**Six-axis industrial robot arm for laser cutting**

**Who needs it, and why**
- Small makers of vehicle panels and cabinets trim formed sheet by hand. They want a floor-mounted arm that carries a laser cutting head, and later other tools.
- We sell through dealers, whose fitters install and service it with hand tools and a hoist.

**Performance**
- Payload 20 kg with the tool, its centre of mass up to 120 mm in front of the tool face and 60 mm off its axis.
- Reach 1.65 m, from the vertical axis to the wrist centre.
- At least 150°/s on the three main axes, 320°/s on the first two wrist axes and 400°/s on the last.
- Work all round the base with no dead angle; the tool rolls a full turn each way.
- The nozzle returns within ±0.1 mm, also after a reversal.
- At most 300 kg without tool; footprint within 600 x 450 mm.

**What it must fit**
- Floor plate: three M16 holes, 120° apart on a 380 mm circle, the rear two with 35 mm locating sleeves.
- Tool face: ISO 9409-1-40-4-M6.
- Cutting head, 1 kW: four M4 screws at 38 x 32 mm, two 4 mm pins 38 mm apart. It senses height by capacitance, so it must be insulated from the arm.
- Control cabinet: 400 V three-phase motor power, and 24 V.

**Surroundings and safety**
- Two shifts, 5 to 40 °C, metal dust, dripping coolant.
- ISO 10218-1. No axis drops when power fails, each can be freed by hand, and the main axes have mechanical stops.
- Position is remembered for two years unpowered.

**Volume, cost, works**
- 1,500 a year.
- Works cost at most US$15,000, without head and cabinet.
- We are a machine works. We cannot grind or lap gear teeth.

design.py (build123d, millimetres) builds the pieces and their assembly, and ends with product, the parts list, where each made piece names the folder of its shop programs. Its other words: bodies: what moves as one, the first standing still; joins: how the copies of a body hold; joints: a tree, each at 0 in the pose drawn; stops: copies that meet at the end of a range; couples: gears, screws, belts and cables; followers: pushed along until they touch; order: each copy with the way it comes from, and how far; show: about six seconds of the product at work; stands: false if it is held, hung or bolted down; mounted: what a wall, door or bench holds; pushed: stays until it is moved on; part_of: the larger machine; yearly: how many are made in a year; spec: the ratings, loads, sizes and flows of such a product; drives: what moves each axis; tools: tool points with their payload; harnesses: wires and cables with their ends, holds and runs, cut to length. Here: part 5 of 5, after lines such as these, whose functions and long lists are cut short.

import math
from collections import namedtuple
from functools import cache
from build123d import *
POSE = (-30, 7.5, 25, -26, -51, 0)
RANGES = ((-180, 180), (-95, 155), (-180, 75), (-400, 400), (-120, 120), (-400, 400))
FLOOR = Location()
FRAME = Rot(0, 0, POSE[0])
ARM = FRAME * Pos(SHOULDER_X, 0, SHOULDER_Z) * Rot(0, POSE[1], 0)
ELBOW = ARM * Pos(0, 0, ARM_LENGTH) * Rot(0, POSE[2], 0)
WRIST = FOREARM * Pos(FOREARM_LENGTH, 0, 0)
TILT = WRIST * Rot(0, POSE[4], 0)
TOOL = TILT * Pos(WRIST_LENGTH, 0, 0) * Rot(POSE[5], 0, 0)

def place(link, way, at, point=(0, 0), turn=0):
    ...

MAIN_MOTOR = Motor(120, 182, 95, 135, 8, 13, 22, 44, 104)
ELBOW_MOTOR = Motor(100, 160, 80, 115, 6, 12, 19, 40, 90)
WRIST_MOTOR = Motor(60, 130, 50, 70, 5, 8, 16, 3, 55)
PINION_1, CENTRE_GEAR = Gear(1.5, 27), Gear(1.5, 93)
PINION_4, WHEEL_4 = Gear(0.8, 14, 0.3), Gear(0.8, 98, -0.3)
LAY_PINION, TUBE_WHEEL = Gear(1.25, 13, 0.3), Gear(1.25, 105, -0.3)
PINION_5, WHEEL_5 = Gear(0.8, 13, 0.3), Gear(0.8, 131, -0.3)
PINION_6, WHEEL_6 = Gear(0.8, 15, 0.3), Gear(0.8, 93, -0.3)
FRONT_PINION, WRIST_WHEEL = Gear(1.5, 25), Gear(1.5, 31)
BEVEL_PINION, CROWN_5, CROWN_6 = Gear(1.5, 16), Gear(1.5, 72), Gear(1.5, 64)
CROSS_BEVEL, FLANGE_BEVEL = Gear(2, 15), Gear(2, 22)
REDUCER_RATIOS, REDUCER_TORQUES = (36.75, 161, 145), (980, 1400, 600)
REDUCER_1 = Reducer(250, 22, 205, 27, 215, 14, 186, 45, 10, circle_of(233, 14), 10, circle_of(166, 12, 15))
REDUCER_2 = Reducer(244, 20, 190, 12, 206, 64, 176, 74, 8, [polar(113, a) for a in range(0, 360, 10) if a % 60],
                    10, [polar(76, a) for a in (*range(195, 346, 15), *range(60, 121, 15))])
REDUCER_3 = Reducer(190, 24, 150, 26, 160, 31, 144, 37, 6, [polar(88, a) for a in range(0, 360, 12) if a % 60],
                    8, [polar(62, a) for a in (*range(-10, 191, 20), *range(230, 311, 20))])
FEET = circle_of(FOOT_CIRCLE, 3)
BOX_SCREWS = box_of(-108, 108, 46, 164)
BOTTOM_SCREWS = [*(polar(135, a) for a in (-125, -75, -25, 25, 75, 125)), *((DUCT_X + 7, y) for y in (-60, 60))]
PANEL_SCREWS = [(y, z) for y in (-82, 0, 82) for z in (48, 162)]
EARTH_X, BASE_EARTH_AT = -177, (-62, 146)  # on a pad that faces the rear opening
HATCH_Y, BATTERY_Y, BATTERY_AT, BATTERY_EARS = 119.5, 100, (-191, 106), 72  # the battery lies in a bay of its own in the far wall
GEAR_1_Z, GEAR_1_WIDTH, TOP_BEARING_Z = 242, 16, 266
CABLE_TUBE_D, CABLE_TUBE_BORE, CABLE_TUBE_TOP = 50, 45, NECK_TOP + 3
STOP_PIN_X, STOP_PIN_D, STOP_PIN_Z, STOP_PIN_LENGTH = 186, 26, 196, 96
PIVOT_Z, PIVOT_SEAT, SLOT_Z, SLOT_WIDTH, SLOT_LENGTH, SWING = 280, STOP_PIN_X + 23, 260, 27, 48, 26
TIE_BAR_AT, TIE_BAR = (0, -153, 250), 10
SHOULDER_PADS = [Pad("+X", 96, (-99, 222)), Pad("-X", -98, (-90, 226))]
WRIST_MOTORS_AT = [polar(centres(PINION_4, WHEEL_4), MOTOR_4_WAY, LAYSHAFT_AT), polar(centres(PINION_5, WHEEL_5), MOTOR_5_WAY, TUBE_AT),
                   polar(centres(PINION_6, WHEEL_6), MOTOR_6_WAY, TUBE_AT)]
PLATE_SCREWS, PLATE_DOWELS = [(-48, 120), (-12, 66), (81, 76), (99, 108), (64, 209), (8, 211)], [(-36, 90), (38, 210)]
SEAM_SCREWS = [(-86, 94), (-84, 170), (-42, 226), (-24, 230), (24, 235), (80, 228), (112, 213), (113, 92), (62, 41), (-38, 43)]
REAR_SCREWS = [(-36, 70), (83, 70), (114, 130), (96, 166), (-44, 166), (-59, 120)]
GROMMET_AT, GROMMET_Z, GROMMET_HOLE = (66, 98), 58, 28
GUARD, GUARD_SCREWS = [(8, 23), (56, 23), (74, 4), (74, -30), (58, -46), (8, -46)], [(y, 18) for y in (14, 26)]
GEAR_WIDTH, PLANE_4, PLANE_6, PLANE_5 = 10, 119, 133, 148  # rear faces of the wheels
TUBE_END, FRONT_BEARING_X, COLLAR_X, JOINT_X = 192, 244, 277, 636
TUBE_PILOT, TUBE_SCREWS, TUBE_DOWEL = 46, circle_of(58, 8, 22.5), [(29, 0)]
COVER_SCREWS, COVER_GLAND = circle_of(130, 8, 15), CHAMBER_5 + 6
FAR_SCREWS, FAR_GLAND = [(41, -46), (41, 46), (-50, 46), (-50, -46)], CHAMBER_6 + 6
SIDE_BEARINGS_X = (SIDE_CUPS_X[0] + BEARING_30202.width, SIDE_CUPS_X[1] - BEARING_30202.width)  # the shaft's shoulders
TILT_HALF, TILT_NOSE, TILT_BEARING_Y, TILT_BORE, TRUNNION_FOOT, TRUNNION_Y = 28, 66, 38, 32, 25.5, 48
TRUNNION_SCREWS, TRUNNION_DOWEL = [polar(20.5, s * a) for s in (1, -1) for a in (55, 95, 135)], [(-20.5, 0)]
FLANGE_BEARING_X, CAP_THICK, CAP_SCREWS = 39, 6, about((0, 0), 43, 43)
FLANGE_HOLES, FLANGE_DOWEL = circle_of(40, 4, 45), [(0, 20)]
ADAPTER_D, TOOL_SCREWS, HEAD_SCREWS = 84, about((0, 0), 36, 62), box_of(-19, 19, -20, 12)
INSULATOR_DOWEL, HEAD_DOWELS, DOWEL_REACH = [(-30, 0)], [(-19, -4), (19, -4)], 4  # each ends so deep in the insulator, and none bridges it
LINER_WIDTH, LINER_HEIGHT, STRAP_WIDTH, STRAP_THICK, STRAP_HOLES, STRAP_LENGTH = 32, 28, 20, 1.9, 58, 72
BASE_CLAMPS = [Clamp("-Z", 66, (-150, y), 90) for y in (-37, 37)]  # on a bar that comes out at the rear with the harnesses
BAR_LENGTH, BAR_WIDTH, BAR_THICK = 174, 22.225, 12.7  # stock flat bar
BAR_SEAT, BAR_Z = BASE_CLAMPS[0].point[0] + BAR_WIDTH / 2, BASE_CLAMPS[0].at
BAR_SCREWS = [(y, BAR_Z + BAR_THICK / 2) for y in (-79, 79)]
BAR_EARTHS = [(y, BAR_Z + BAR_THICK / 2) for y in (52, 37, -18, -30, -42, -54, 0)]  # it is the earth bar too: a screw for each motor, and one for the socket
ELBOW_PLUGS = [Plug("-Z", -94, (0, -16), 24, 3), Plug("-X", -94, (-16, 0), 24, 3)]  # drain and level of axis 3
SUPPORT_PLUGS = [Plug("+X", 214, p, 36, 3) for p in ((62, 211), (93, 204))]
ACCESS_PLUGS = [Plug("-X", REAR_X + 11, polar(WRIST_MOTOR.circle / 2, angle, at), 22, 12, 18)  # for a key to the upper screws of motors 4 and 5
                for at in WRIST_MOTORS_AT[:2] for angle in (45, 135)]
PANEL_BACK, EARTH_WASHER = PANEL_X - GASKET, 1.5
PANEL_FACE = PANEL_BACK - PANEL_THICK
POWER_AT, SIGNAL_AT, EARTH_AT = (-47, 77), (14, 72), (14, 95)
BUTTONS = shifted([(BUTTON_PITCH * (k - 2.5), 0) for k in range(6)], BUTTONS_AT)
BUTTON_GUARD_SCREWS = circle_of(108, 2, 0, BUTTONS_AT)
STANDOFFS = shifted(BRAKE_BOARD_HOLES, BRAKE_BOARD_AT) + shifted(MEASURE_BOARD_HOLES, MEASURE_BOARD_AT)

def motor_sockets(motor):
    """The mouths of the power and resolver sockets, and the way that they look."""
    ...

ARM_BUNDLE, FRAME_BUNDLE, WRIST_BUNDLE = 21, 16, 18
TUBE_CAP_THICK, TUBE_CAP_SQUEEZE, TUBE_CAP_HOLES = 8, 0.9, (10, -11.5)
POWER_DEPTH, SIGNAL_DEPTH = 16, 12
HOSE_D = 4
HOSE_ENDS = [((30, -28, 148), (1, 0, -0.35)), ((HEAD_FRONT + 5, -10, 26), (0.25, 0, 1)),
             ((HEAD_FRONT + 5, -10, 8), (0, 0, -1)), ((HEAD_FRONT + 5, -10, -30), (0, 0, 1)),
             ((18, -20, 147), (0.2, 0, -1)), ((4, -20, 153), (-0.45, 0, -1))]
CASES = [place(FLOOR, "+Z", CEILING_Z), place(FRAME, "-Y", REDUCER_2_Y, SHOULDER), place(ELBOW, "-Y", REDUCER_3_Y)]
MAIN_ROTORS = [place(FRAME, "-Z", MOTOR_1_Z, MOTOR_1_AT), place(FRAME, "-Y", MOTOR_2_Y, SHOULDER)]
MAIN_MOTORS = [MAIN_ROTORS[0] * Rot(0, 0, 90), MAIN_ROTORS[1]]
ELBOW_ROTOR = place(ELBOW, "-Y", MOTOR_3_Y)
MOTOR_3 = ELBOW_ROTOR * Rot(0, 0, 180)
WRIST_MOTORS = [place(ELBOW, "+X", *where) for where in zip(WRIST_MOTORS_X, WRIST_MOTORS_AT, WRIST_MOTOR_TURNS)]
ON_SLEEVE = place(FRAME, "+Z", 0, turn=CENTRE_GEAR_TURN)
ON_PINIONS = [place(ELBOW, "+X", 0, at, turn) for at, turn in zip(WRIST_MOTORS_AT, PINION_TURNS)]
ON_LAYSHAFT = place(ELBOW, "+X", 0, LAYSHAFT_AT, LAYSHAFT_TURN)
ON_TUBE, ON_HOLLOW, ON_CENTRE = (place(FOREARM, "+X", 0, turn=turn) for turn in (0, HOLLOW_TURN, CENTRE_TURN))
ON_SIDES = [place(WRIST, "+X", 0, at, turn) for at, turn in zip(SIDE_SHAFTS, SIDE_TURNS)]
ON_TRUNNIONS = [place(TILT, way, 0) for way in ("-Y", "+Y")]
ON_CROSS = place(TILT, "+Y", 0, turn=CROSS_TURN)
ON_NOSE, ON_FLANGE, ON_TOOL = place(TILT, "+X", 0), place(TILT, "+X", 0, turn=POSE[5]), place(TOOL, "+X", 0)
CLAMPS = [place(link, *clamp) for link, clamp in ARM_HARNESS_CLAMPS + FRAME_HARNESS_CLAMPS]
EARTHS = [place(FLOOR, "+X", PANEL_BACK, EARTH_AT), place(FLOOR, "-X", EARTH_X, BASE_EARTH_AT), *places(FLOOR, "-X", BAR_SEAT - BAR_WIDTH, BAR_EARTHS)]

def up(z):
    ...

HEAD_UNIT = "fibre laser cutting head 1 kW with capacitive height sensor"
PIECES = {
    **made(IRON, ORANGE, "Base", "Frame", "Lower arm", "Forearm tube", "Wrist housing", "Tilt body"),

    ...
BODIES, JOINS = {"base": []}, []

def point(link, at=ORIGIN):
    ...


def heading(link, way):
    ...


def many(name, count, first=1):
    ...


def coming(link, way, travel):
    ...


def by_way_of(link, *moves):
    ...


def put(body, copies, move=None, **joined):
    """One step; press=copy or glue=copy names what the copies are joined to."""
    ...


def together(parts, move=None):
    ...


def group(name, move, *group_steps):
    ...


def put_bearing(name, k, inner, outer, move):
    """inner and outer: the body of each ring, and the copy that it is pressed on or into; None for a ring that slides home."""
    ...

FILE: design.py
def put_reducer(axis, case, carrier):
    rings = [put(case, f"Case {axis} O-ring-1", coming(CASES[axis - 1], "+Z" if axis == 1 else "-Z", 200)), put(carrier, f"Carrier {axis} O-ring-1", coming(CASES[axis - 1], "+Z", 150))]
    parts = {"case": case, "carrier": carrier, **({"rollers": carrier} if axis == 1 else {})}
    return [together([put(body, f"Reducer {axis} {part}-1") for part, body in parts.items()]), *rings]


def put_motor(axis, body, name, k, housing, where):
    fixed = put(body, [housing, *(f"{name} {part}-{k}" for part in ("stator", "brake", "resolver"))])
    return [together([fixed, put(f"rotor {axis}", f"{name} rotor-{k}")]), put(body, f"{name} O-ring-{k}", coming(where, "+Z", 60))]


def put_input_gear(axis, where):
    """It is delivered loose with its reducer, is screwed to the motor on the bench, and slides into mesh with the brake lifted."""
    return [put(f"rotor {axis}", f"Reducer {axis} input-1", coming(where, "+Z", 40)), put(f"rotor {axis}", f"Input gear screw-{axis - 1}", coming(where, "+Z", 130))]


def put_wrist_motor(k):
    axis, shaft = k + 3, ON_PINIONS[k - 1]
    rotor, pinion = f"rotor {axis}", f"Pinion {axis}-1"
    bearing = [put_bearing("Quill", 1, (rotor, pinion), ("upper arm", None), coming(shaft, "-Z", 60))] if axis == 5 else []
    quill = [put("upper arm", "Pinion quill-1", coming(shaft, "+Z", 80))] if axis == 5 else []
    return group(f"motor {axis}", coming(ELBOW, "-X", 80),
                 *put_motor(axis, "upper arm", "Wrist motor", k, f"Wrist motor housing-{k}", shaft),
                 *group(f"pinion {axis}", coming(shaft, "+Z", 30),
                        put(rotor, pinion, press=f"Wrist motor rotor-{k}"), *bearing, put(rotor, f"Pinion key-{k}", coming(shaft, "+X", 15))),
                 put("upper arm", f"Wrist motor plug-{k}", coming(shaft, "-Z", 20)),
                 *quill)


def put_side_shaft(k):
    axis, shaft, copy = k + 4, ON_SIDES[k - 1], f"Side shaft-{k}"
    body, pinion = f"side shaft {axis}", f"Bevel pinion {axis}-1"
    return [put("forearm", f"Side shaft shim-{k}", coming(shaft, "-Z", 110)),
            *group(body, coming(shaft, "-Z", 140),
                   put(body, copy),
                   *group(f"bevel pinion {axis}", coming(shaft, "+Z", 40),
                          put(body, pinion, press=copy), put_bearing("Bevel pinion", k, (body, pinion), ("forearm", None), coming(shaft, "-Z", 40)),
                          put(body, f"Bevel pinion key-{k}", coming(shaft, "+X", 20))),
                   put_bearing("Side shaft", k, (body, copy), ("forearm", None), coming(shaft, "-Z", 60)),
                   put(body, f"Wrist wheel key-{k}", coming(shaft, "+X", 20))),
            put("forearm", f"Preload ring-{k}", coming(shaft, "-Z", 50)),
            put(body, f"Wrist wheel {axis}-1", coming(shaft, "-Z", 50), press=copy),  # shrunk on warm, so that no force passes the rollers
            put(body, f"Side shaft circlip-{k}", coming(shaft, "-Z", 20))]


def put_trunnion(k):
    """The trunnion lies on its flange while its bearing is pressed on. A sleeve on the outer ring later presses both into the cheek, so that no force passes the balls."""
    copy, move = f"Trunnion-{k}", coming(ON_TRUNNIONS[k - 1], "-Z", 30)
    return [put("tilt", copy), put("tilt", f"Tilt shim-{k}", move), put_bearing("Tilt", k, ("tilt", copy), ("forearm", "Wrist housing-1"), move)]


LINERS = ["Wide screen liner-1", *many("Wide clamp liner", 5), "Narrow screen liner-1", "Narrow clamp liner-1"]


def put_clamp(k, body):
    move = coming(CLAMPS[k - 1], "+Z", 40)
    return [put(body, LINERS[k - 1], move), put(body, f"Cable strap-{k}", move), put(body, many("Strap screw", 2, 2 * k - 1), move)]


# The input sleeve of reducer 1 is delivered loose. It stands on the press table for its gear, and then slides into mesh by hand.
AXIS_1_STEPS = [
    put("base", "Base-1"),
    *group("reducer 1", coming(FLOOR, "-Z", 300),
           *put_reducer(1, "base", "frame"),
           *group("input sleeve", coming(FLOOR, "+Z", 80),
                  put("centre gear", "Reducer 1 input-1"),
                  put("centre gear", "Centre gear key-1", coming(ON_SLEEVE, "+X", 20)),
                  put("centre gear", "Centre gear-1", coming(FLOOR, "+Z", 50), press="Reducer 1 input-1"),
                  put("centre gear", "Centre gear circlip-1", coming(FLOOR, "+Z", 30)))),
    put("base", many("Case 1 screw", len(REDUCER_1.case_holes)), coming(FLOOR, "-Z", 150)),
    put("base", "Drain nipple-1", coming(FLOOR, "+Y", 70)),
    put("base", "Oil plug-9", coming(FLOOR, "+Y", 30)),
    *group("frame", coming(FLOOR, "+Z", 220),
           put("frame", "Frame-1"),
           put_bearing("Top", 1, ("centre gear", "Reducer 1 input-1"), ("frame", "Frame-1"), coming(FLOOR, "-Z", 140)),
           put("frame", "Cable tube-1", coming(FLOOR, "-Z", 150), press="Frame-1"),
           put("frame", "Cable tube O-ring-1", coming(FLOOR, "-Z", 30))),
    put("stop pin", "Stop pin-1", by_way_of(FRAME, (0, 0, -40), (80, 0, 0))),
    put("frame", "Stop pin screw-1", coming(FRAME, "+X", 70)),
    put("frame", many("Carrier 1 screw", len(REDUCER_1.out_holes)), coming(FLOOR, "-Z", 190)),
    put("frame", "Cable tube mouth-1", coming(FLOOR, "-Z", 90), press="Cable tube-1"),
    *group("motor 1", coming(FLOOR, "+Z", 100),
           *put_motor(1, "frame", "Main motor", 1, "Motor 1 housing-1", MAIN_MOTORS[0]),
           put("rotor 1", "Pinion 1-1", coming(FLOOR, "-Z", 40)),
           put("rotor 1", "Pinion washer-1", coming(FLOOR, "-Z", 20)),
           put("rotor 1", "Pinion screw-1", coming(FLOOR, "-Z", 30))),
    put("frame", many("Main motor screw", 4), coming(FLOOR, "+Z", 210))]

AXIS_2_STEPS = [
    put("frame", "Case dowel-1", coming(FRAME, "-Y", 60), press="Frame-1"),
    *group("reducer 2", coming(FRAME, "-Y", 120), *put_reducer(2, "frame", "lower arm")),
    put("frame", many("Case 2 screw", len(REDUCER_2.case_holes)), coming(FRAME, "-Y", 100)),
    *group("motor 2", coming(FRAME, "+Y", 120), *put_motor(2, "frame", "Main motor", 2, "Motor 2 housing-1", MAIN_MOTORS[1]), *put_input_gear(2, MAIN_MOTORS[1])),
    put("frame", many("Main motor screw", 4, 5), coming(FRAME, "+Y", 210)),
    put("frame", "Oil plug-1", coming(FRAME, "-Y", 30)),
    put("frame", many("Oil plug", 3, 2), coming(FRAME, "+Y", 30)),
    put("lower arm", "Lower arm-1", coming(ARM, "-Y", 100)),
    put("lower arm", many("Carrier 2 screw", len(REDUCER_2.out_holes)), coming(ARM, "-Y", 130)),
    put("lower arm", many("Boss screw", 4), coming(ARM, "-Y", 20)),
    *(step for k, (way, _, _) in enumerate(SHOULDER_PADS, 1) for step in (
        put("lower arm", [f"Shoulder damper-{k}", f"Elbow damper-{k}"], coming(ARM, way, 40)),
        put("lower arm", [f"Damper bush-{k}", f"Damper bush-{k + 2}"], coming(ARM, way, 40)),
        put("lower arm", [f"Damper screw-{k}", f"Damper screw-{k + 2}"], coming(ARM, way, 40))))]

ELBOW_STEPS = [
    *group("elbow", coming(ELBOW, "+Y", 100),
           put("upper arm", "Elbow housing-1"),
           put("upper arm", "Case dowel-2", coming(ELBOW, "-Y", 40), press="Elbow housing-1"),
           *group("reducer 3", coming(ELBOW, "-Y", 150), *put_reducer(3, "upper arm", "lower arm")),
           put("upper arm", many("Case 3 screw", len(REDUCER_3.case_holes)), coming(ELBOW, "-Y", 60)),
           *group("motor 3", coming(ELBOW, "+Y", 160), *put_motor(3, "upper arm", "Elbow motor", 1, "Elbow motor housing-1", MOTOR_3), *put_input_gear(3, MOTOR_3)),
           put("upper arm", many("Elbow motor screw", 4), coming(ELBOW, "+Y", 190)),
           *(put("upper arm", f"Oil plug-{k}", coming(ELBOW, plug.way, 30)) for k, plug in enumerate(ELBOW_PLUGS, 5)),
           put("upper arm", "Grommet-1", coming(ELBOW, "-Z", 60), press="Elbow housing-1"),
           put("upper arm", many("Plate dowel", 2) + many("Support dowel", 2), coming(ELBOW, "+X", 100), press="Elbow housing-1")),
    put("lower arm", many("Carrier 3 screw", len(REDUCER_3.out_holes)), coming(ARM, "-Y", 110)),
    *group("motor plate", coming(ELBOW, "+X", 230),
           put("upper arm", "Motor plate-1"),
           put("upper arm", "Quill O-ring-1", coming(ELBOW, "-X", 30)),
           *put_wrist_motor(1), *put_wrist_motor(2), *put_wrist_motor(3),
           put("upper arm", many("Wrist motor screw", 8) + many("Quill screw", 4), coming(ELBOW, "-X", 160))),
    put("upper arm", many("Plate screw", len(PLATE_SCREWS)), coming(ELBOW, "+X", 100)),
    *group("layshaft", coming(ELBOW, "+X", 90),
           put("layshaft", "Layshaft-1"),
           put("layshaft", "Layshaft key-1", coming(ON_LAYSHAFT, "+X", 20)),
           put("layshaft", "Wheel 4-1", coming(ELBOW, "-X", 30), press="Layshaft-1"),
           put("layshaft", "Layshaft circlip-1", coming(ELBOW, "-X", 20)),
           put_bearing("Layshaft", 1, ("layshaft", "Layshaft-1"), ("upper arm", None), coming(ELBOW, "-X", 30)))]

# The forearm is built on the bench with both its shafts, whose rear ends stand on the press for the front pinions.
# It then slides home by hand, with the brakes lifted and the wrist motors pushed back; their play is set afterwards, from the rear.
FOREARM_STEPS = [
    *group("forearm", coming(ELBOW, "+X", 100),
           put("upper arm", "Forearm support-1"),
           put("upper arm", many("Gear case oil plug", len(SUPPORT_PLUGS)), coming(ELBOW, "+X", 40)),
           put("upper arm", "Layshaft shim-1", coming(ELBOW, "-X", 40)),
           put_bearing("Layshaft", 2, ("layshaft", None), ("upper arm", "Forearm support-1"), coming(ELBOW, "-X", 40)),
           *(put_bearing("Tube", k, ("forearm", "Forearm tube-1"), ("upper arm", "Forearm support-1"), coming(ELBOW, way, 60)) for k, way in ((1, "-X"), (2, "+X"))),
           put("upper arm", "Tube seal-1", coming(ELBOW, "+X", 30), press="Forearm support-1"),
           put("forearm", "Forearm tube-1", coming(ELBOW, "+X", 100)),
           put("forearm", "Tube wheel dowel-1", coming(ELBOW, "-X", 40), press="Forearm tube-1"),
           put("forearm", "Tube shim-1", coming(ELBOW, "-X", 40)),
           put("forearm", "Tube wheel-1", coming(ELBOW, "-X", 40)),
           put("forearm", many("Tube wheel screw", len(TUBE_SCREWS)), coming(ELBOW, "-X", 60)),
           put("forearm", "Hollow shaft seal-1", coming(ELBOW, "-X", 40), press="Tube wheel-1"),
           *group("hollow shaft", coming(ELBOW, "-X", 480),
                  put("hollow shaft", "Hollow shaft-1"),
                  put_bearing("Hollow shaft", 1, ("hollow shaft", "Hollow shaft-1"), ("forearm", None), coming(ELBOW, "-X", 50)),
                  put("hollow shaft", "Hollow shaft key-1", coming(ON_HOLLOW, "+X", 20)),
                  put("hollow shaft", "Wheel 5-1", coming(ELBOW, "-X", 40), press="Hollow shaft-1"),
                  put("hollow shaft", "Hollow shaft circlip-1", coming(ELBOW, "-X", 20)),
                  put("hollow shaft", "Centre shaft seal-1", coming(ELBOW, "-X", 20), press="Hollow shaft-1")),
           put("forearm", "Hollow shaft seal-2", coming(ELBOW, "+X", 60), press="Forearm tube-1"),
           put("forearm", "Hollow shaft shim-1", coming(ELBOW, "+X", 60)),
           put_bearing("Hollow shaft", 2, ("hollow shaft", "Hollow shaft-1"), ("forearm", None), coming(ELBOW, "+X", 60)),
           put("hollow shaft", "Hollow shaft key-2", by_way_of(ON_HOLLOW, (4, 0, 0), (0, 0, 40))),
           put("hollow shaft", "Front pinion 5-1", coming(ELBOW, "+X", 50), press="Hollow shaft-1"),
           put("hollow shaft", "Hollow shaft circlip-2", coming(ELBOW, "+X", 30)),
           *group("centre shaft", coming(ELBOW, "-X", 520),
                  put("centre shaft", "Centre shaft-1"),
                  put("centre shaft", "Centre shaft key-1", coming(ON_CENTRE, "+X", 20)),
                  put("centre shaft", "Wheel 6-1", coming(ELBOW, "-X", 50), press="Centre shaft-1"),
                  put_bearing("Centre shaft", 1, ("centre shaft", "Centre shaft-1"), ("upper arm", None), coming(ELBOW, "-X", 30))),
           put("centre shaft", "Centre shaft key-2", by_way_of(ON_CENTRE, (4, 0, 0), (0, 0, 30))),
           put("centre shaft", "Front pinion 6-1", coming(ELBOW, "+X", 40), press="Centre shaft-1"),
           put_bearing("Centre shaft", 2, ("centre shaft", "Centre shaft-1"), ("forearm", None), coming(ELBOW, "+X", 30))),
    put("upper arm", many("Support screw", len(SEAM_SCREWS)), coming(ELBOW, "+X", 60)),
    put("upper arm", "Cable guard-1", coming(ELBOW, "+X", 30)),
    put("upper arm", many("Guard screw", len(GUARD_SCREWS)), coming(ELBOW, "+X", 30)),
    put("forearm", many("Wrist dowel", 2), coming(ELBOW, "+X", 30), press="Forearm tube-1"),
    put("forearm", ["Wrist O-ring-1", "Wrist stud-1"], coming(ELBOW, "+X", 30))]

TILT_STEPS = [
    put("tilt", "Tilt body-1"),
    *group("flange", coming(TILT, "+X", 80),
           put("flange", "Tool flange-1"),
           *group("bearing cap", coming(TILT, "-X", 70), put("tilt", "Bearing cap-1"), put("tilt", "Flange seal-1", coming(TILT, "+X", 20), press="Bearing cap-1")),
           put("tilt", "Flange shim-1", coming(TILT, "-X", 60)),
           *(put_bearing("Flange", k, ("flange", "Tool flange-1"), ("tilt", None), coming(TILT, "-X", 60)) for k in (2, 1)),
           put("tilt", "Flange shim-2", coming(TILT, "-X", 40)),
           put("flange", "Flange key-1", coming(ON_FLANGE, "+X", 30)),
           put("flange", "Flange bevel gear-1", coming(TILT, "-X", 40), press="Tool flange-1"),
           put("flange", "Flange screw-1", coming(TILT, "-X", 40))),
    put("tilt", many("Bearing cap screw", len(CAP_SCREWS)), coming(TILT, "+X", 40))]

WRIST_STEPS = [
    *group("wrist", coming(WRIST, "+X", 80),
           put("forearm", "Wrist housing-1"),
           put("forearm", "Centre shaft shim-1", coming(WRIST, "-X", 30)),
           *put_side_shaft(1), *put_side_shaft(2),
           *(put("forearm", f"Tilt seal-{k}", coming(side, "+Z", 60), press="Wrist housing-1") for k, side in enumerate(ON_TRUNNIONS, 1)),
           *group("tilt body", coming(WRIST, "+X", 130), *TILT_STEPS),
           put("tilt", "Crown wheel dowel-1", coming(TILT, "-Y", 70), press="Tilt body-1"),
           *group("trunnion", coming(TILT, "-Y", 70), *put_trunnion(1)),
           put("tilt", "Crown wheel 5-1", coming(TILT, "-Y", 50)),
           put("tilt", many("Crown wheel screw", len(TRUNNION_SCREWS)), coming(TILT, "-Y", 70)),
           put("tilt", "Trunnion dowel-1", coming(TILT, "+Y", 70), press="Tilt body-1"),
           *group("cross shaft", coming(TILT, "+Y", 70),
                  *put_trunnion(2),
                  put_bearing("Cross shaft", 1, ("cross shaft", "Cross bevel gear-1"), ("tilt", "Trunnion-2"), coming(TILT, "-Y", 30)),
                  *group("cross bevel gear", coming(TILT, "-Y", 50), put("cross shaft", "Cross bevel gear-1"), put("cross shaft", "Bevel shim-1", coming(TILT, "+Y", 50))),
                  *(put("cross shaft", copy, coming(TILT, "+Y", 30)) for copy in ("Cross spacer-1", "Cross preload shim-1")),
                  put_bearing("Cross shaft", 2, ("cross shaft", None), ("tilt", "Trunnion-2"), coming(TILT, "+Y", 30))),
           put("tilt", many("Trunnion screw", len(TRUNNION_SCREWS)), coming(TILT, "+Y", 60)),
           put("cross shaft", "Bevel shim-2", coming(TILT, "+Y", 40)),
           put("cross shaft", "Crown wheel 6-1", coming(TILT, "+Y", 40), press="Cross bevel gear-1"),
           *(put("cross shaft", copy, coming(TILT, "+Y", 40)) for copy in ("Crown washer-1", "Cross shaft screw-1")),
           put("forearm", "Oil plug-8", coming(WRIST, "+Y", 30)),
           put("forearm", "Far cover O-ring-1", coming(WRIST, "+Y", 30)),
           put("forearm", "Far cover-1", coming(WRIST, "+Y", 30)),
           put("forearm", many("Far cover screw", len(FAR_SCREWS)), coming(WRIST, "+Y", 30)),
           put("forearm", ["Wrist cover O-ring-1", "Oil plug-7"], coming(WRIST, "-Y", 30)),
           put("forearm", "Wrist cover-1", coming(WRIST, "-Y", 30)),
           put("forearm", many("Wrist cover screw", len(COVER_SCREWS)), coming(WRIST, "-Y", 30))),
    *(put("forearm", many("Wrist screw", 3, first), by_way_of(WRIST, (32, 0, 0), (0, y, z))) for first, y, z in ((1, -70, 70), (4, 70, 70), (7, 70, -70))),
    put("forearm", "Wrist nut-1", by_way_of(WRIST, (8, 0, 0), (0, -80, 0)))]

WIRING_STEPS = [
    put("frame", "Cable tube cap-1", coming(FRAME, "+Z", 30), press="Cable tube-1"),
    *(step for k, body in ((2, "frame"), (3, "frame"), (4, "lower arm"), (5, "lower arm"), (6, "upper arm"), (8, "frame")) for step in put_clamp(k, body)),
    *group("clamp bar", by_way_of(FLOOR, (0, 0, 8), (-100, 0, 0)), put("base", "Clamp bar-1"), *put_clamp(1, "base"), *put_clamp(7, "base")),
    put("base", many("Clamp bar screw", len(BAR_SCREWS)), coming(FLOOR, "-X", 100)),
    *(put("base", many(name, len(EARTHS) - 1, 2), coming(FLOOR, "-X", 80)) for name in ("Earth washer", "Earth screw")),
    *(put("base", copies, coming(FLOOR, "+Y", 40)) for copies in ("Battery-1", many("Battery screw", 2), "Battery gasket-1", "Battery cover-1", many("Battery cover screw", 2))),
    put("upper arm", "Rear gasket-1", coming(ELBOW, "-X", 30)),
    put("upper arm", "Rear cover-1", coming(ELBOW, "-X", 30)),
    put("upper arm", many("Rear cover screw", len(REAR_SCREWS)) + many("Access plug", len(ACCESS_PLUGS)), coming(ELBOW, "-X", 40)),
    put("base", "Box gasket-1", coming(FLOOR, "-X", 30)),
    put("base", "Connector box-1", coming(FLOOR, "-X", 30)),
    put("base", many("Box screw", len(BOX_SCREWS)), coming(FLOOR, "-X", 100)),
    put("base", "Panel gasket-1", coming(FLOOR, "-X", 50)),
    *group("panel", coming(FLOOR, "-X", 80),
           put("base", "Connector panel-1"),
           put("base", many("Standoff", len(STANDOFFS)), coming(FLOOR, "-X", 30), press="Connector panel-1"),  # self-clinching; their knurled heads are left out
           put("base", ["Power socket-1", "Signal socket-1"], coming(FLOOR, "-X", 30)),
           put("base", many("Power socket screw", 4) + many("Signal socket screw", 4), coming(FLOOR, "-X", 40)),
           put("base", many("Brake release button", len(BUTTONS)), coming(FLOOR, "-X", 40), solder="Brake board-1"),
           put("base", many("Button nut", len(BUTTONS)), coming(FLOOR, "+X", 30)),
           put("base", "Button guard-1", coming(FLOOR, "-X", 30)),
           put("base", many("Button guard screw", len(BUTTON_GUARD_SCREWS)), coming(FLOOR, "-X", 40)),
           put("base", ["Brake board-1", "Measurement board-1", "Earth washer-1"], coming(FLOOR, "+X", 30)),
           put("base", [*many("Board screw", len(STANDOFFS)), "Earth screw-1"], coming(FLOOR, "+X", 30))),
    put("base", many("Panel screw", len(PANEL_SCREWS)), coming(FLOOR, "-X", 50)),
    put("base", "Bottom gasket-1", coming(FLOOR, "-Z", 50)),
    put("base", "Bottom cover-1", coming(FLOOR, "-Z", 50)),
    put("base", many("Bottom screw", len(BOTTOM_SCREWS)), coming(FLOOR, "-Z", 30)),
    put("base", "Base tag-1", coming(FLOOR, "+Z", 20), glue="Base-1"),
    put("base", ["Drum label-1", "Rating label-1"], coming(FLOOR, "-Y", 30), glue="Base-1")]

SITE_STEPS = [
    put("base", many("Foot washer", len(FEET)), coming(FLOOR, "+Z", 100)),
    *(put("base", f"Foot screw-{k}", by_way_of(FLOOR, (0, 0, 85), (*at, 0))) for k, at in enumerate(FEET, 1)),
    put("flange", "Adapter dowel-1", coming(TOOL, "+X", 20), press="Tool flange-1"),
    put("flange", "Adapter-1", coming(TOOL, "+X", 20)),
    put("flange", many("Adapter screw", len(FLANGE_HOLES)), coming(TOOL, "+X", 40)),
    put("flange", "Insulator dowel-1", coming(TOOL, "+X", 20), press="Adapter-1"),
    put("flange", "Insulator-1", coming(TOOL, "+X", 20)),
    *group("head plate", coming(TOOL, "+X", 20), put("flange", "Head plate-1"), put("flange", many("Head dowel", len(HEAD_DOWELS)), coming(TOOL, "+X", 20), press="Head plate-1")),
    put("flange", many("Insulating sleeve", len(TOOL_SCREWS)), coming(TOOL, "+X", 20)),
    put("flange", many("Head plate screw", len(TOOL_SCREWS)), coming(TOOL, "+X", 40)),
    put("flange", [name + "-1" for name, piece in PIECES.items() if piece.get("bought") == HEAD_UNIT], coming(TOOL, "+X", 80)),
    put("flange", many("Head screw", len(HEAD_SCREWS)), coming(TOOL, "+X", 70))]

# ================================================================ wiring
# The drives, contactors and stop circuit are in the controller's cabinet; it fuses the motor lines and RELEASE, and its stop button cuts them.
# Rails, all through the sockets in the base:
#   U, V, W of each axis   400 V from that axis' drive: 7.5, 7.5, 3.2 and 3 x 1.2 A, 2.5 times that at peaks     power socket, motor cable, motor
#   +24V, RELEASE, 0V      24 V, 3.1 A with all brakes lifted                 signal socket, brake board with its 5 A fuse, motor cable, brake
#   +24VS, GND             24 V, 0.1 A                                        signal socket, measurement board with its 0.5 A fuse
#   VBAT                   3.6 V from the battery, about 0.1 mA               measurement board, which counts the motors' turns while the cabinet is off
#   PE                     power socket, clamp bar, each motor's housing; the bar lies bare on the base, and a strap joins base and panel
# Each resolver and thermistor reaches the measurement board by a screened cable of its own; the thermistors lie in series.
# All twelve jackets end under the cable tube's cap. From there a loose copper braid round each bundle carries the screens on to the base clamps,
# whose mesh liners earth it all round on the clamp bar; the resolver pairs keep their own screens up to the board.
MOTOR_AMPS, BRAKE_AMPS = (7.5, 7.5, 3.2, 1.2, 1.2, 1.2), (0.8, 0.8, 0.6, 0.3, 0.3, 0.3)
BRAKE_CORE = 0.5  # mm2; phases and earth of motors 1 and 2 have 1.5, the least that the socket's 40 A contacts crimp
MOTORS = [(MAIN_MOTOR, MAIN_MOTORS[0], "Motor 1 housing-1"), (MAIN_MOTOR, MAIN_MOTORS[1], "Motor 2 housing-1"), (ELBOW_MOTOR, MOTOR_3, "Elbow motor housing-1"),
          *((WRIST_MOTOR, where, f"Wrist motor housing-{k}") for k, where in enumerate(WRIST_MOTORS, 1))]
SIGNAL_COLOURS = ("white", "brown", "green", "yellow", "grey", "pink", "blue", "red")
JACKET_END, TWIST_LENGTH = 12, 378  # below the middle of the cap, and from there to the base clamp


def resolver_nets(axis):
    return [f"EXC{(axis + 2) // 3}", "GND", *(f"{winding}{axis}{end}" for winding in ("SIN", "COS") for end in "AB"), f"PTC{axis - 1}", f"PTC{axis}" if axis < 6 else "GND"]


def via(link, *points):
    return [point(link, p) for p in points]


def loose(link, at, way, **more):
    return {"at": point(link, at), "along": heading(link, way), **more}


def clamped(k):
    return loose(CLAMPS[k - 1], (0, 0, LINER_HEIGHT / 2), "+Y", by=LINERS[k - 1])


def end_on(copy, by, link, at, out, row="+Y", **more):
    return {"on": copy, "by": by, "at": point(link, at), "out": heading(link, out), "row": heading(link, row), **more}


def power_insert(by, y, z):
    return end_on("Power socket-1", by, FLOOR, (PANEL_FACE + POWER_DEPTH, POWER_AT[0] + y, POWER_AT[1] + z), "+X")


def signal_insert(z):
    return end_on("Signal socket-1", "Micro-Fit 2x2", FLOOR, (PANEL_FACE + SIGNAL_DEPTH, SIGNAL_AT[0], SIGNAL_AT[1] + z), "+X", keyed="they are contacts of one insert")


def bar_earth(k):
    return end_on(f"Earth screw-{k + 2}", "ring M4", FLOOR, (BAR_SEAT - BAR_WIDTH - EARTH_WASHER, *BAR_EARTHS[k - 1]), "+Z", "-X")


def through_cap(k, below=0, by="Cable tube cap-1", **more):
    """A place on the slanted line along which a bundle passes the cable tube's cap."""
    way = Vector(0, (-0.6, 0.6)[k], 0.8)
    return loose(FRAME, Vector(TUBE_CAP_HOLES[k], 0, CABLE_TUBE_TOP - TUBE_CAP_THICK / 2) - way * below, tuple(way), by=by, **more)


def motor_harness(name, axes, insert, ref, hole, tails, holds, runs):
    """A motor cable and a resolver cable for each axis. They pass axis 1 as loose, greased cores and pairs, which part behind the base clamp.
    The tails are long enough for the panel to be plugged outside the box."""
    ends = {"power": insert, "brakes": {"board": "Brake board-1", "ref": ref}, "resolvers": {"board": "Measurement board-1", "ref": ref},
            "strip": through_cap(hole, JACKET_END, "strip", body="frame"), **{f"earth {axis}": bar_earth(axis) for axis in axes}}
    side = BASE_CLAMPS[hole].point[1]
    holds = {**holds, "fork": loose(FLOOR, (-176, side, BAR_Z - LINER_HEIGHT / 2), "-X")}
    wires, cables = [], []
    for k, axis in enumerate(axes):
        (motor, where, copy), amps, brake = MOTORS[axis - 1], MOTOR_AMPS[axis - 1], BRAKE_AMPS[axis - 1]
        (power, signal), out = motor_sockets(motor)
        plugs = ("Mini-Fit 2x3", "Micro-Fit 2x4") if motor is WRIST_MOTOR else ("M17 6", "M12 8")
        more = {"keyed": "by the lengths of their branches, and by labels", **({"exit": heading(where, "+Z")} if axis in (1, 3) else {})}
        ends |= {f"{kind} {axis}": end_on(copy, by, where, at, out, "+X" if out == "-Z" else "+Y", **more) for kind, by, at in zip(("motor", "resolver"), plugs, (power, signal))}
        signals = [[net, str(6 * len(axes) + 8 * k + n), n, colour] for n, (net, colour) in enumerate(zip(resolver_nets(axis), SIGNAL_COLOURS), 1)]
        size, d = (1.5, 8.2) if motor is MAIN_MOTOR else (0.5, 7)
        cores = [*((f"{phase}{axis}", size, colour, amps, f"power.{3 * k + n}") for n, (phase, colour) in enumerate(zip("UVW", ("brown", "black", "grey")), 1)),
                 ("PE", size, "green-yellow", 0, f"earth {axis}.1"),
                 (f"BRAKE{axis}", BRAKE_CORE, "red", brake, f"brakes.{2 * k + 1}"), ("0V", BRAKE_CORE, "blue", brake, f"brakes.{2 * k + 2}")]
        cables += [{"kind": f"4x{size} + 2x{BRAKE_CORE} screened torsion-rated robot cable 600 V", "d": d, "from": "strip", "to": f"motor {axis}",
                    "cores": [[net, str(6 * k + n), str(n), f"{colour} {mm2} mm2", a] for n, (net, mm2, colour, a, _) in enumerate(cores, 1)]},
                   {"kind": "8x0.08 torsion-rated robot cable of four screened twisted pairs", "d": 5.2, "from": "strip", "to": f"resolver {axis}",
                    "cores": [[net, core, str(n), colour, 0.02] for net, core, n, colour in signals]},
                   *({"kind": "2x0.08 screened twisted pair of that robot cable", "d": 1.8, "from": "resolvers", "to": "strip",
                      "cores": [[net, str(8 * k + n), core, colour, 0.02] for net, core, n, colour in pair]} for pair in zip(signals[::2], signals[1::2]))]
        wires += [[net, f"strip.{6 * k + n}", to, f"{mm2} mm2 {colour} PTFE flex 600 V", a] for n, (net, mm2, colour, a, to) in enumerate(cores, 1)]
    return {"name": name, "after": "Wrist nut-1", "ends": ends, "holds": holds, "wires": wires, "cables": cables,
            "runs": [["tube cap", JACKET_END, "strip"],
                     {"via": ["base clamp", TWIST_LENGTH, *via(FLOOR, (-90, side * 0.9, 40), (-35, side * 0.5, 34), (0, side * 0.2, 80)), "strip"], "cover": "tinned copper braid"},
                     ["base clamp", 26, "fork"], *({"via": ["fork", length, *via(FLOOR, *points), end], "cover": "ties"} for (length, points), end in zip(tails, ("power", "brakes"))),
                     *(["fork", 95, *via(FLOOR, (-188, BAR_EARTHS[axis - 1][0], 85)), f"earth {axis}"] for axis in axes), *runs]}


# Each bundle hangs down the cable tube and bends once to its base clamp, clear of the bottom cover. Half a turn on the 0.24 m along the axis
# is 750 degrees a metre; no pair or core is over 2.1 across, and each bears 1000.
ARM_HARNESS = motor_harness(
    "Arm harness", (3, 4, 5, 6), power_insert("Mini-Fit 2x6", -14, 0), "J2", 0,
    [(215, [(-200, -70, 50), (-180, -82, 75), (-185, -78, 112), (-205, -55, 108)]), (225, [(-205, -25, 70), (-190, -15, 115), (-190, -25, 155), (-205, -42, 140)])],
    {**{name: clamped(k) for k, name in enumerate(("base clamp", "neck clamp", "side clamp", "lower clamp", "upper clamp", "elbow clamp"), 1)}, "tube cap": through_cap(0),
     "arm tie": loose(ARM, Vector(TIE_BAR_AT) - Vector(0, (TIE_BAR + ARM_BUNDLE) / 2 + 2, 0), "+Z", tie="Lower arm-1"),
     "grommet": loose(ELBOW, (*GROMMET_AT, GROMMET_Z + 5), "+Z", by="Grommet-1"), "motor bay": loose(ELBOW, (-10, 95, 112), "-X")},
    [{"via": ["fork", 265, *via(FLOOR, (-200, -10, 55), (-205, 30, 85), (-190, 10, 125), (-185, 5, 155)), "resolvers"], "cover": "ties"},
     ["tube cap", 80, "neck clamp"],
     {"via": ["neck clamp", 235, *via(FRAME, (-6, -118, 296), (-30, -124, 258), (-12, -122, 222), (22, -123, 218)), "side clamp"], "cover": "orange sleeve"},
     ["side clamp", 346, *via(FRAME, (60, -148, 330)), *via(ARM, (-25, -182, 0)), "lower clamp"],
     {"via": ["lower clamp", 138, "arm tie", 342, *via(ARM, (0, -208, 355), (0, -226, 430), (0, -228, 510)), "upper clamp"], "cover": "ties"},
     ["upper clamp", 470, *via(ARM, (45, -228, 622), (132, -195, 605), (164, -100, 598)), "elbow clamp"],
     ["elbow clamp", 155, "motor 3"], ["elbow clamp", 160, "resolver 3"],
     ["elbow clamp", 170, *via(ELBOW, (115, 80, 0), (75, 97, 20)), "grommet"],
     ["grommet", 105, *via(ELBOW, (45, 96, 106)), "motor bay"],
     *(["motor bay", length, *via(ELBOW, (-80, (y + 95) / 2, (z + 112) / 2)), f"{kind} {axis}"]
       for axis, (y, z), length in zip((4, 5, 6), WRIST_MOTORS_AT, (185, 195, 185)) for kind in ("motor", "resolver"))])
FRAME_HARNESS = motor_harness(
    "Frame harness", (1, 2), power_insert("Mega-Fit 2x3", 16, 0), "J3", 1,
    [(225, [(-205, 45, 70), (-200, 25, 105), (-195, -10, 105)]), (225, [(-205, 55, 70), (-185, 45, 115), (-190, 25, 155), (-205, 5, 140)])],
    {"base clamp": clamped(7), "neck clamp": clamped(8), "tube cap": through_cap(1)},
    [{"via": ["fork", 255, *via(FLOOR, (-205, 55, 50), (-215, 82, 75), (-185, 70, 105), (-180, 62, 150)), "resolvers"], "cover": "ties"},
     ["tube cap", 83, "neck clamp"],
     *(["neck clamp", 250, *via(FRAME, (-20, 135, 320), (-85, 115, 365)), f"{kind} 1"] for kind in ("motor", "resolver")),
     *(["neck clamp", 270, *via(FRAME, (0, 160, 330), (-20, 200, 400)), f"{kind} 2"] for kind in ("motor", "resolver"))])
PANEL_HARNESSES = [
    {"name": "Brake supply", "after": "Board screw-1",
     "ends": {"socket": signal_insert(5), "board": {"board": "Brake board-1", "ref": "J1"}},
     "runs": [{"via": ["socket", 115, *via(FLOOR, (-222, -20, 98)), "board"], "cover": "twisted"}],
     "wires": [[net, f"socket.{k}", f"board.{k}", f"0.75 mm2 {colour} flex", sum(BRAKE_AMPS)] for k, (net, colour) in enumerate((("+24V", "red"), ("RELEASE", "white"), ("0V", "blue")), 1)]},
    {"name": "Earth lead", "after": "Panel gasket-1",
     "ends": {"socket": power_insert("ferrule", 29, 12), "bar": bar_earth(len(BAR_EARTHS))},
     "runs": [["bar", 220, *via(FLOOR, (-185, 0, 100), (-200, 5, 60), (-200, -18, 50)), "socket"]], "wires": [["PE", "socket.1", "bar.1", "2.5 mm2 green-yellow flex", 0]]},
    {"name": "Panel earth strap", "after": "Panel gasket-1",
     "ends": {"panel": end_on("Earth screw-1", "ring M4", FLOOR, (PANEL_BACK + EARTH_WASHER, *EARTH_AT), "-Y", "+X"),
              "base": end_on("Earth screw-2", "ring M4", FLOOR, (EARTH_X - EARTH_WASHER, *BASE_EARTH_AT), "-Z", "-X")},
     "runs": [["base", 240, *via(FLOOR, (-200, -80, 120), (-220, -60, 155), (-225, -20, 140), (-235, -12, 99)), "panel"]],
     "wires": [["PE", "panel.1", "base.1", "1.5 mm2 green-yellow flex", 0]]},
    {"name": "Signal lead", "after": "Board screw-1",
     "ends": {"socket": signal_insert(-5), "board": {"board": "Measurement board-1", "ref": "J1"}},
     "runs": [{"via": ["socket", 55, "board"], "cover": "twisted"}],
     "wires": [[net, f"socket.{k}", f"board.{k}", f"AWG24 {colour}", 0.1] for k, (net, colour) in enumerate((("+24VS", "red"), ("GND", "black"), ("RS485A", "white"), ("RS485B", "green")), 1)]},
    {"name": "Battery lead", "after": "Panel gasket-1",
     "ends": {"battery": end_on("Battery-1", "JST XH 2", FLOOR, (BATTERY_AT[0], BATTERY_Y, BATTERY_AT[1]), "-Y", "+Z"), "board": {"board": "Measurement board-1", "ref": "J4"}},
     "runs": [{"via": ["battery", 230, *via(FLOOR, (-200, 80, 150), (-222, 86, 130), (-222, 84, 70)), "board"], "cover": "twisted"}],
     "wires": [["VBAT", "battery.1", "board.1", "AWG24 red", 0.01], ["GND", "battery.2", "board.2", "AWG24 black", 0.01]]}]
# The head's fibre, gas, water and sensor lines belong to the cell; its hoses only loop back on it
HOSES = [{"name": f"Coolant hose {k + 1}", "ends": {name: end_on(copy, "fitting", TOOL, *end) for name, copy, end in zip("ab", copies, HOSE_ENDS[2 * k:])},
          "runs": [["a", length, *via(TOOL, *points), "b"]], "cables": [{"kind": f"orange PU hose {HOSE_D}x2.5", "d": HOSE_D, "from": "a", "to": "b"}]}
         for k, (copies, length, points) in enumerate((
             (("Fibre socket-1", "Coolant fittings-1"), 165, [(78, -30, 113), (101, -20, 73)]),
             (("Coolant fittings-1", "Coolant fittings-1"), 38, []),
             (("Fibre socket-1", "Fibre socket-1"), 130, [(22, -20, 112), (8, -20, 97), (-6, -20, 112)])))]
HARNESSES = [ARM_HARNESS, FRAME_HARNESS, *PANEL_HARNESSES, *HOSES]


# ================================================================ axes and gearing
def hinge(name, on, moves, where, way="+Z"):
    return {"name": name, "type": "hinge", "on": on, "moves": moves, "at": point(where), "axis": heading(where, way)}


def geared(follower, gear, copy, driver, driving_gear, driving_copy, sense=-1):
    return {"follows": follower, "drive": driver, "ratio": sense * driving_gear.teeth / gear.teeth, "between": [copy, driving_copy]}


LINKS = ["base", "frame", "lower arm", "upper arm", "forearm", "tilt", "flange"]
AXES = [(CASES[0], "+Z"), (ARM, "+Y"), (ELBOW, "+Y"), (ON_TUBE * up(FRONT_BEARING_X), "+Z"), (WRIST, "+Y"), (TOOL, "+X")]
JOINTS = [
    *({**hinge(f"axis {k + 1}", LINKS[k], LINKS[k + 1], *AXES[k]), "range": [end - POSE[k] for end in RANGES[k]]} for k in range(6)),
    {**hinge("stop pin", "frame", "stop pin", place(FRAME, "+X", STOP_PIN_X, (0, PIVOT_Z))), "range": [-SWING, SWING]},
    *(hinge(body, on, body, where) for body, on, where in (
        ("centre gear", "frame", ON_SLEEVE * up(GEAR_1_Z)), ("rotor 1", "frame", MAIN_ROTORS[0]), ("rotor 2", "frame", MAIN_ROTORS[1]), ("rotor 3", "upper arm", ELBOW_ROTOR),
        *((f"rotor {k}", "upper arm", motor) for k, motor in enumerate(WRIST_MOTORS, 4)), ("layshaft", "upper arm", ON_LAYSHAFT * up(PLANE_5)),
        ("hollow shaft", "forearm", ON_HOLLOW * up(PLANE_5)), ("centre shaft", "forearm", ON_CENTRE * up(JOINT_X)),
        *((f"side shaft {k}", "forearm", shaft * up(SIDE_BEARINGS_X[1])) for k, shaft in enumerate(ON_SIDES, 5)), ("cross shaft", "tilt", ON_CROSS * up(TILT_BEARING_Y))))]
# The wrist is a differential: axis 4 carries wheels 5 and 6 round, and axis 5 carries crown wheel 6. The controller adds these turns to motors 5 and 6.
COUPLES = [
    *({"follows": follower, "drive": f"axis {k}", "ratio": sense * ratio, "between": [f"Reducer {k} input-1", f"Reducer {k} carrier-1"], "unit": True}
      for k, follower, sense, ratio in zip((1, 2, 3), ("centre gear", "rotor 2", "rotor 3"), (1, -1, 1), REDUCER_RATIOS)),
    geared("rotor 1", PINION_1, "Pinion 1-1", "centre gear", CENTRE_GEAR, "Centre gear-1", 1),
    geared("layshaft", LAY_PINION, "Layshaft-1", "axis 4", TUBE_WHEEL, "Tube wheel-1"),
    geared("rotor 4", PINION_4, "Pinion 4-1", "layshaft", WHEEL_4, "Wheel 4-1"),
    geared("side shaft 5", BEVEL_PINION, "Bevel pinion 5-1", "axis 5", CROWN_5, "Crown wheel 5-1"),
    geared("hollow shaft", FRONT_PINION, "Front pinion 5-1", "side shaft 5", WRIST_WHEEL, "Wrist wheel 5-1"),
    geared("rotor 5", PINION_5, "Pinion 5-1", "hollow shaft", WHEEL_5, "Wheel 5-1"),
    geared("cross shaft", CROSS_BEVEL, "Cross bevel gear-1", "axis 6", FLANGE_BEVEL, "Flange bevel gear-1"),
    geared("side shaft 6", BEVEL_PINION, "Bevel pinion 6-1", "cross shaft", CROWN_6, "Crown wheel 6-1", 1),
    geared("centre shaft", FRONT_PINION, "Front pinion 6-1", "side shaft 6", WRIST_WHEEL, "Wrist wheel 6-1"),
    geared("rotor 6", PINION_6, "Pinion 6-1", "centre shaft", WHEEL_6, "Wheel 6-1")]
# Motor, its copy, rated and peak torque at the axis, and speed. Reducer 1 and the wrist's bevel gears bear less than their motors give, and set those figures.
# Motor 6 turns with axes 4 and 5, of which "with" names one
DRIVES = [{"joint": f"axis {axis}", "by": [f"{motor} motor stator-{k}", f"{motor} motor rotor-{k}"], "rated": rated, "peak": peak, "speed": speed, "brake": True,
           **({"with": f"axis {axis - 1}"} if axis > 4 else {})} for axis, (motor, k, rated, peak, speed) in enumerate((
               ("Main", 1, 980, 2450, 175), ("Main", 2, 1360, 3400, 175), ("Elbow", 1, 510, 1280, 175),
               ("Wrist", 1, 65, 160, 360), ("Wrist", 2, 62, 105, 360), ("Wrist", 3, 20, 40, 500)), 1)]


def go(seconds, *angles):
    """A move to six axis angles."""
    return {"move": {f"axis {k + 1}": angles[k] - POSE[k] for k in range(6)}, "seconds": seconds}


PANEL_RIM = [(-28, 12, 25, -29, -40, 8), (-22, 33, -7, -47, -16, 28), (-9, 26, 1, -39, -15, 35), (4, 26, 3, -23, -15, 36), (5, 3, 35, -8, -38, 22), (-13, 2, 33, -22, -37, 18)]
SHOW = [go(0.4, *PANEL_RIM[0]), *({**go(0.45, *angles), "steady": True} for angles in PANEL_RIM[1:] + PANEL_RIM[:1]), go(0.4, -30, -5, 15, 0, -20, 0),
        go(1.4, 152, 10, 0, 60, -30, 30), go(0.7, 152, 22, 18, 40, -50, 60), go(1.4, *POSE)]

product = {
    "name": "Six-axis industrial robot arm with laser cutting head",
    "yearly": 1500,
    "pieces": PIECES,
    "bodies": BODIES,
    "joins": JOINS,
    "joints": JOINTS,
    "couples": COUPLES,
    "followers": [{"joint": "stop pin", "between": ["Stop pin-1", "Base-1"], "pushed": True}],  # its weight swings it back
    "stops": [{"joint": "stop pin", "at": s * SWING, "between": ["Stop pin-1", "Frame-1"]} for s in (-1, 1)],
    "drives": DRIVES,
    "tools": [{"on": "Tool flange-1", "at": point(TOOL), "payload_kg": 20}],
    "harnesses": HARNESSES,
    "order": AXIS_1_STEPS + AXIS_2_STEPS + ELBOW_STEPS + FOREARM_STEPS + WRIST_STEPS + WIRING_STEPS + SITE_STEPS,
    "show": SHOW,
    "stands": False,
    "mounted": ["Base-1"],
    "part_of": "laser cutting cell",  # its floor plate takes the foot screws
    "spec": {"grams": 272000 + 2500, "volts": 400, "mates": [["Tool flange-1", "PCD 40"]]}}  # the robot, and the cutting head with its adapter
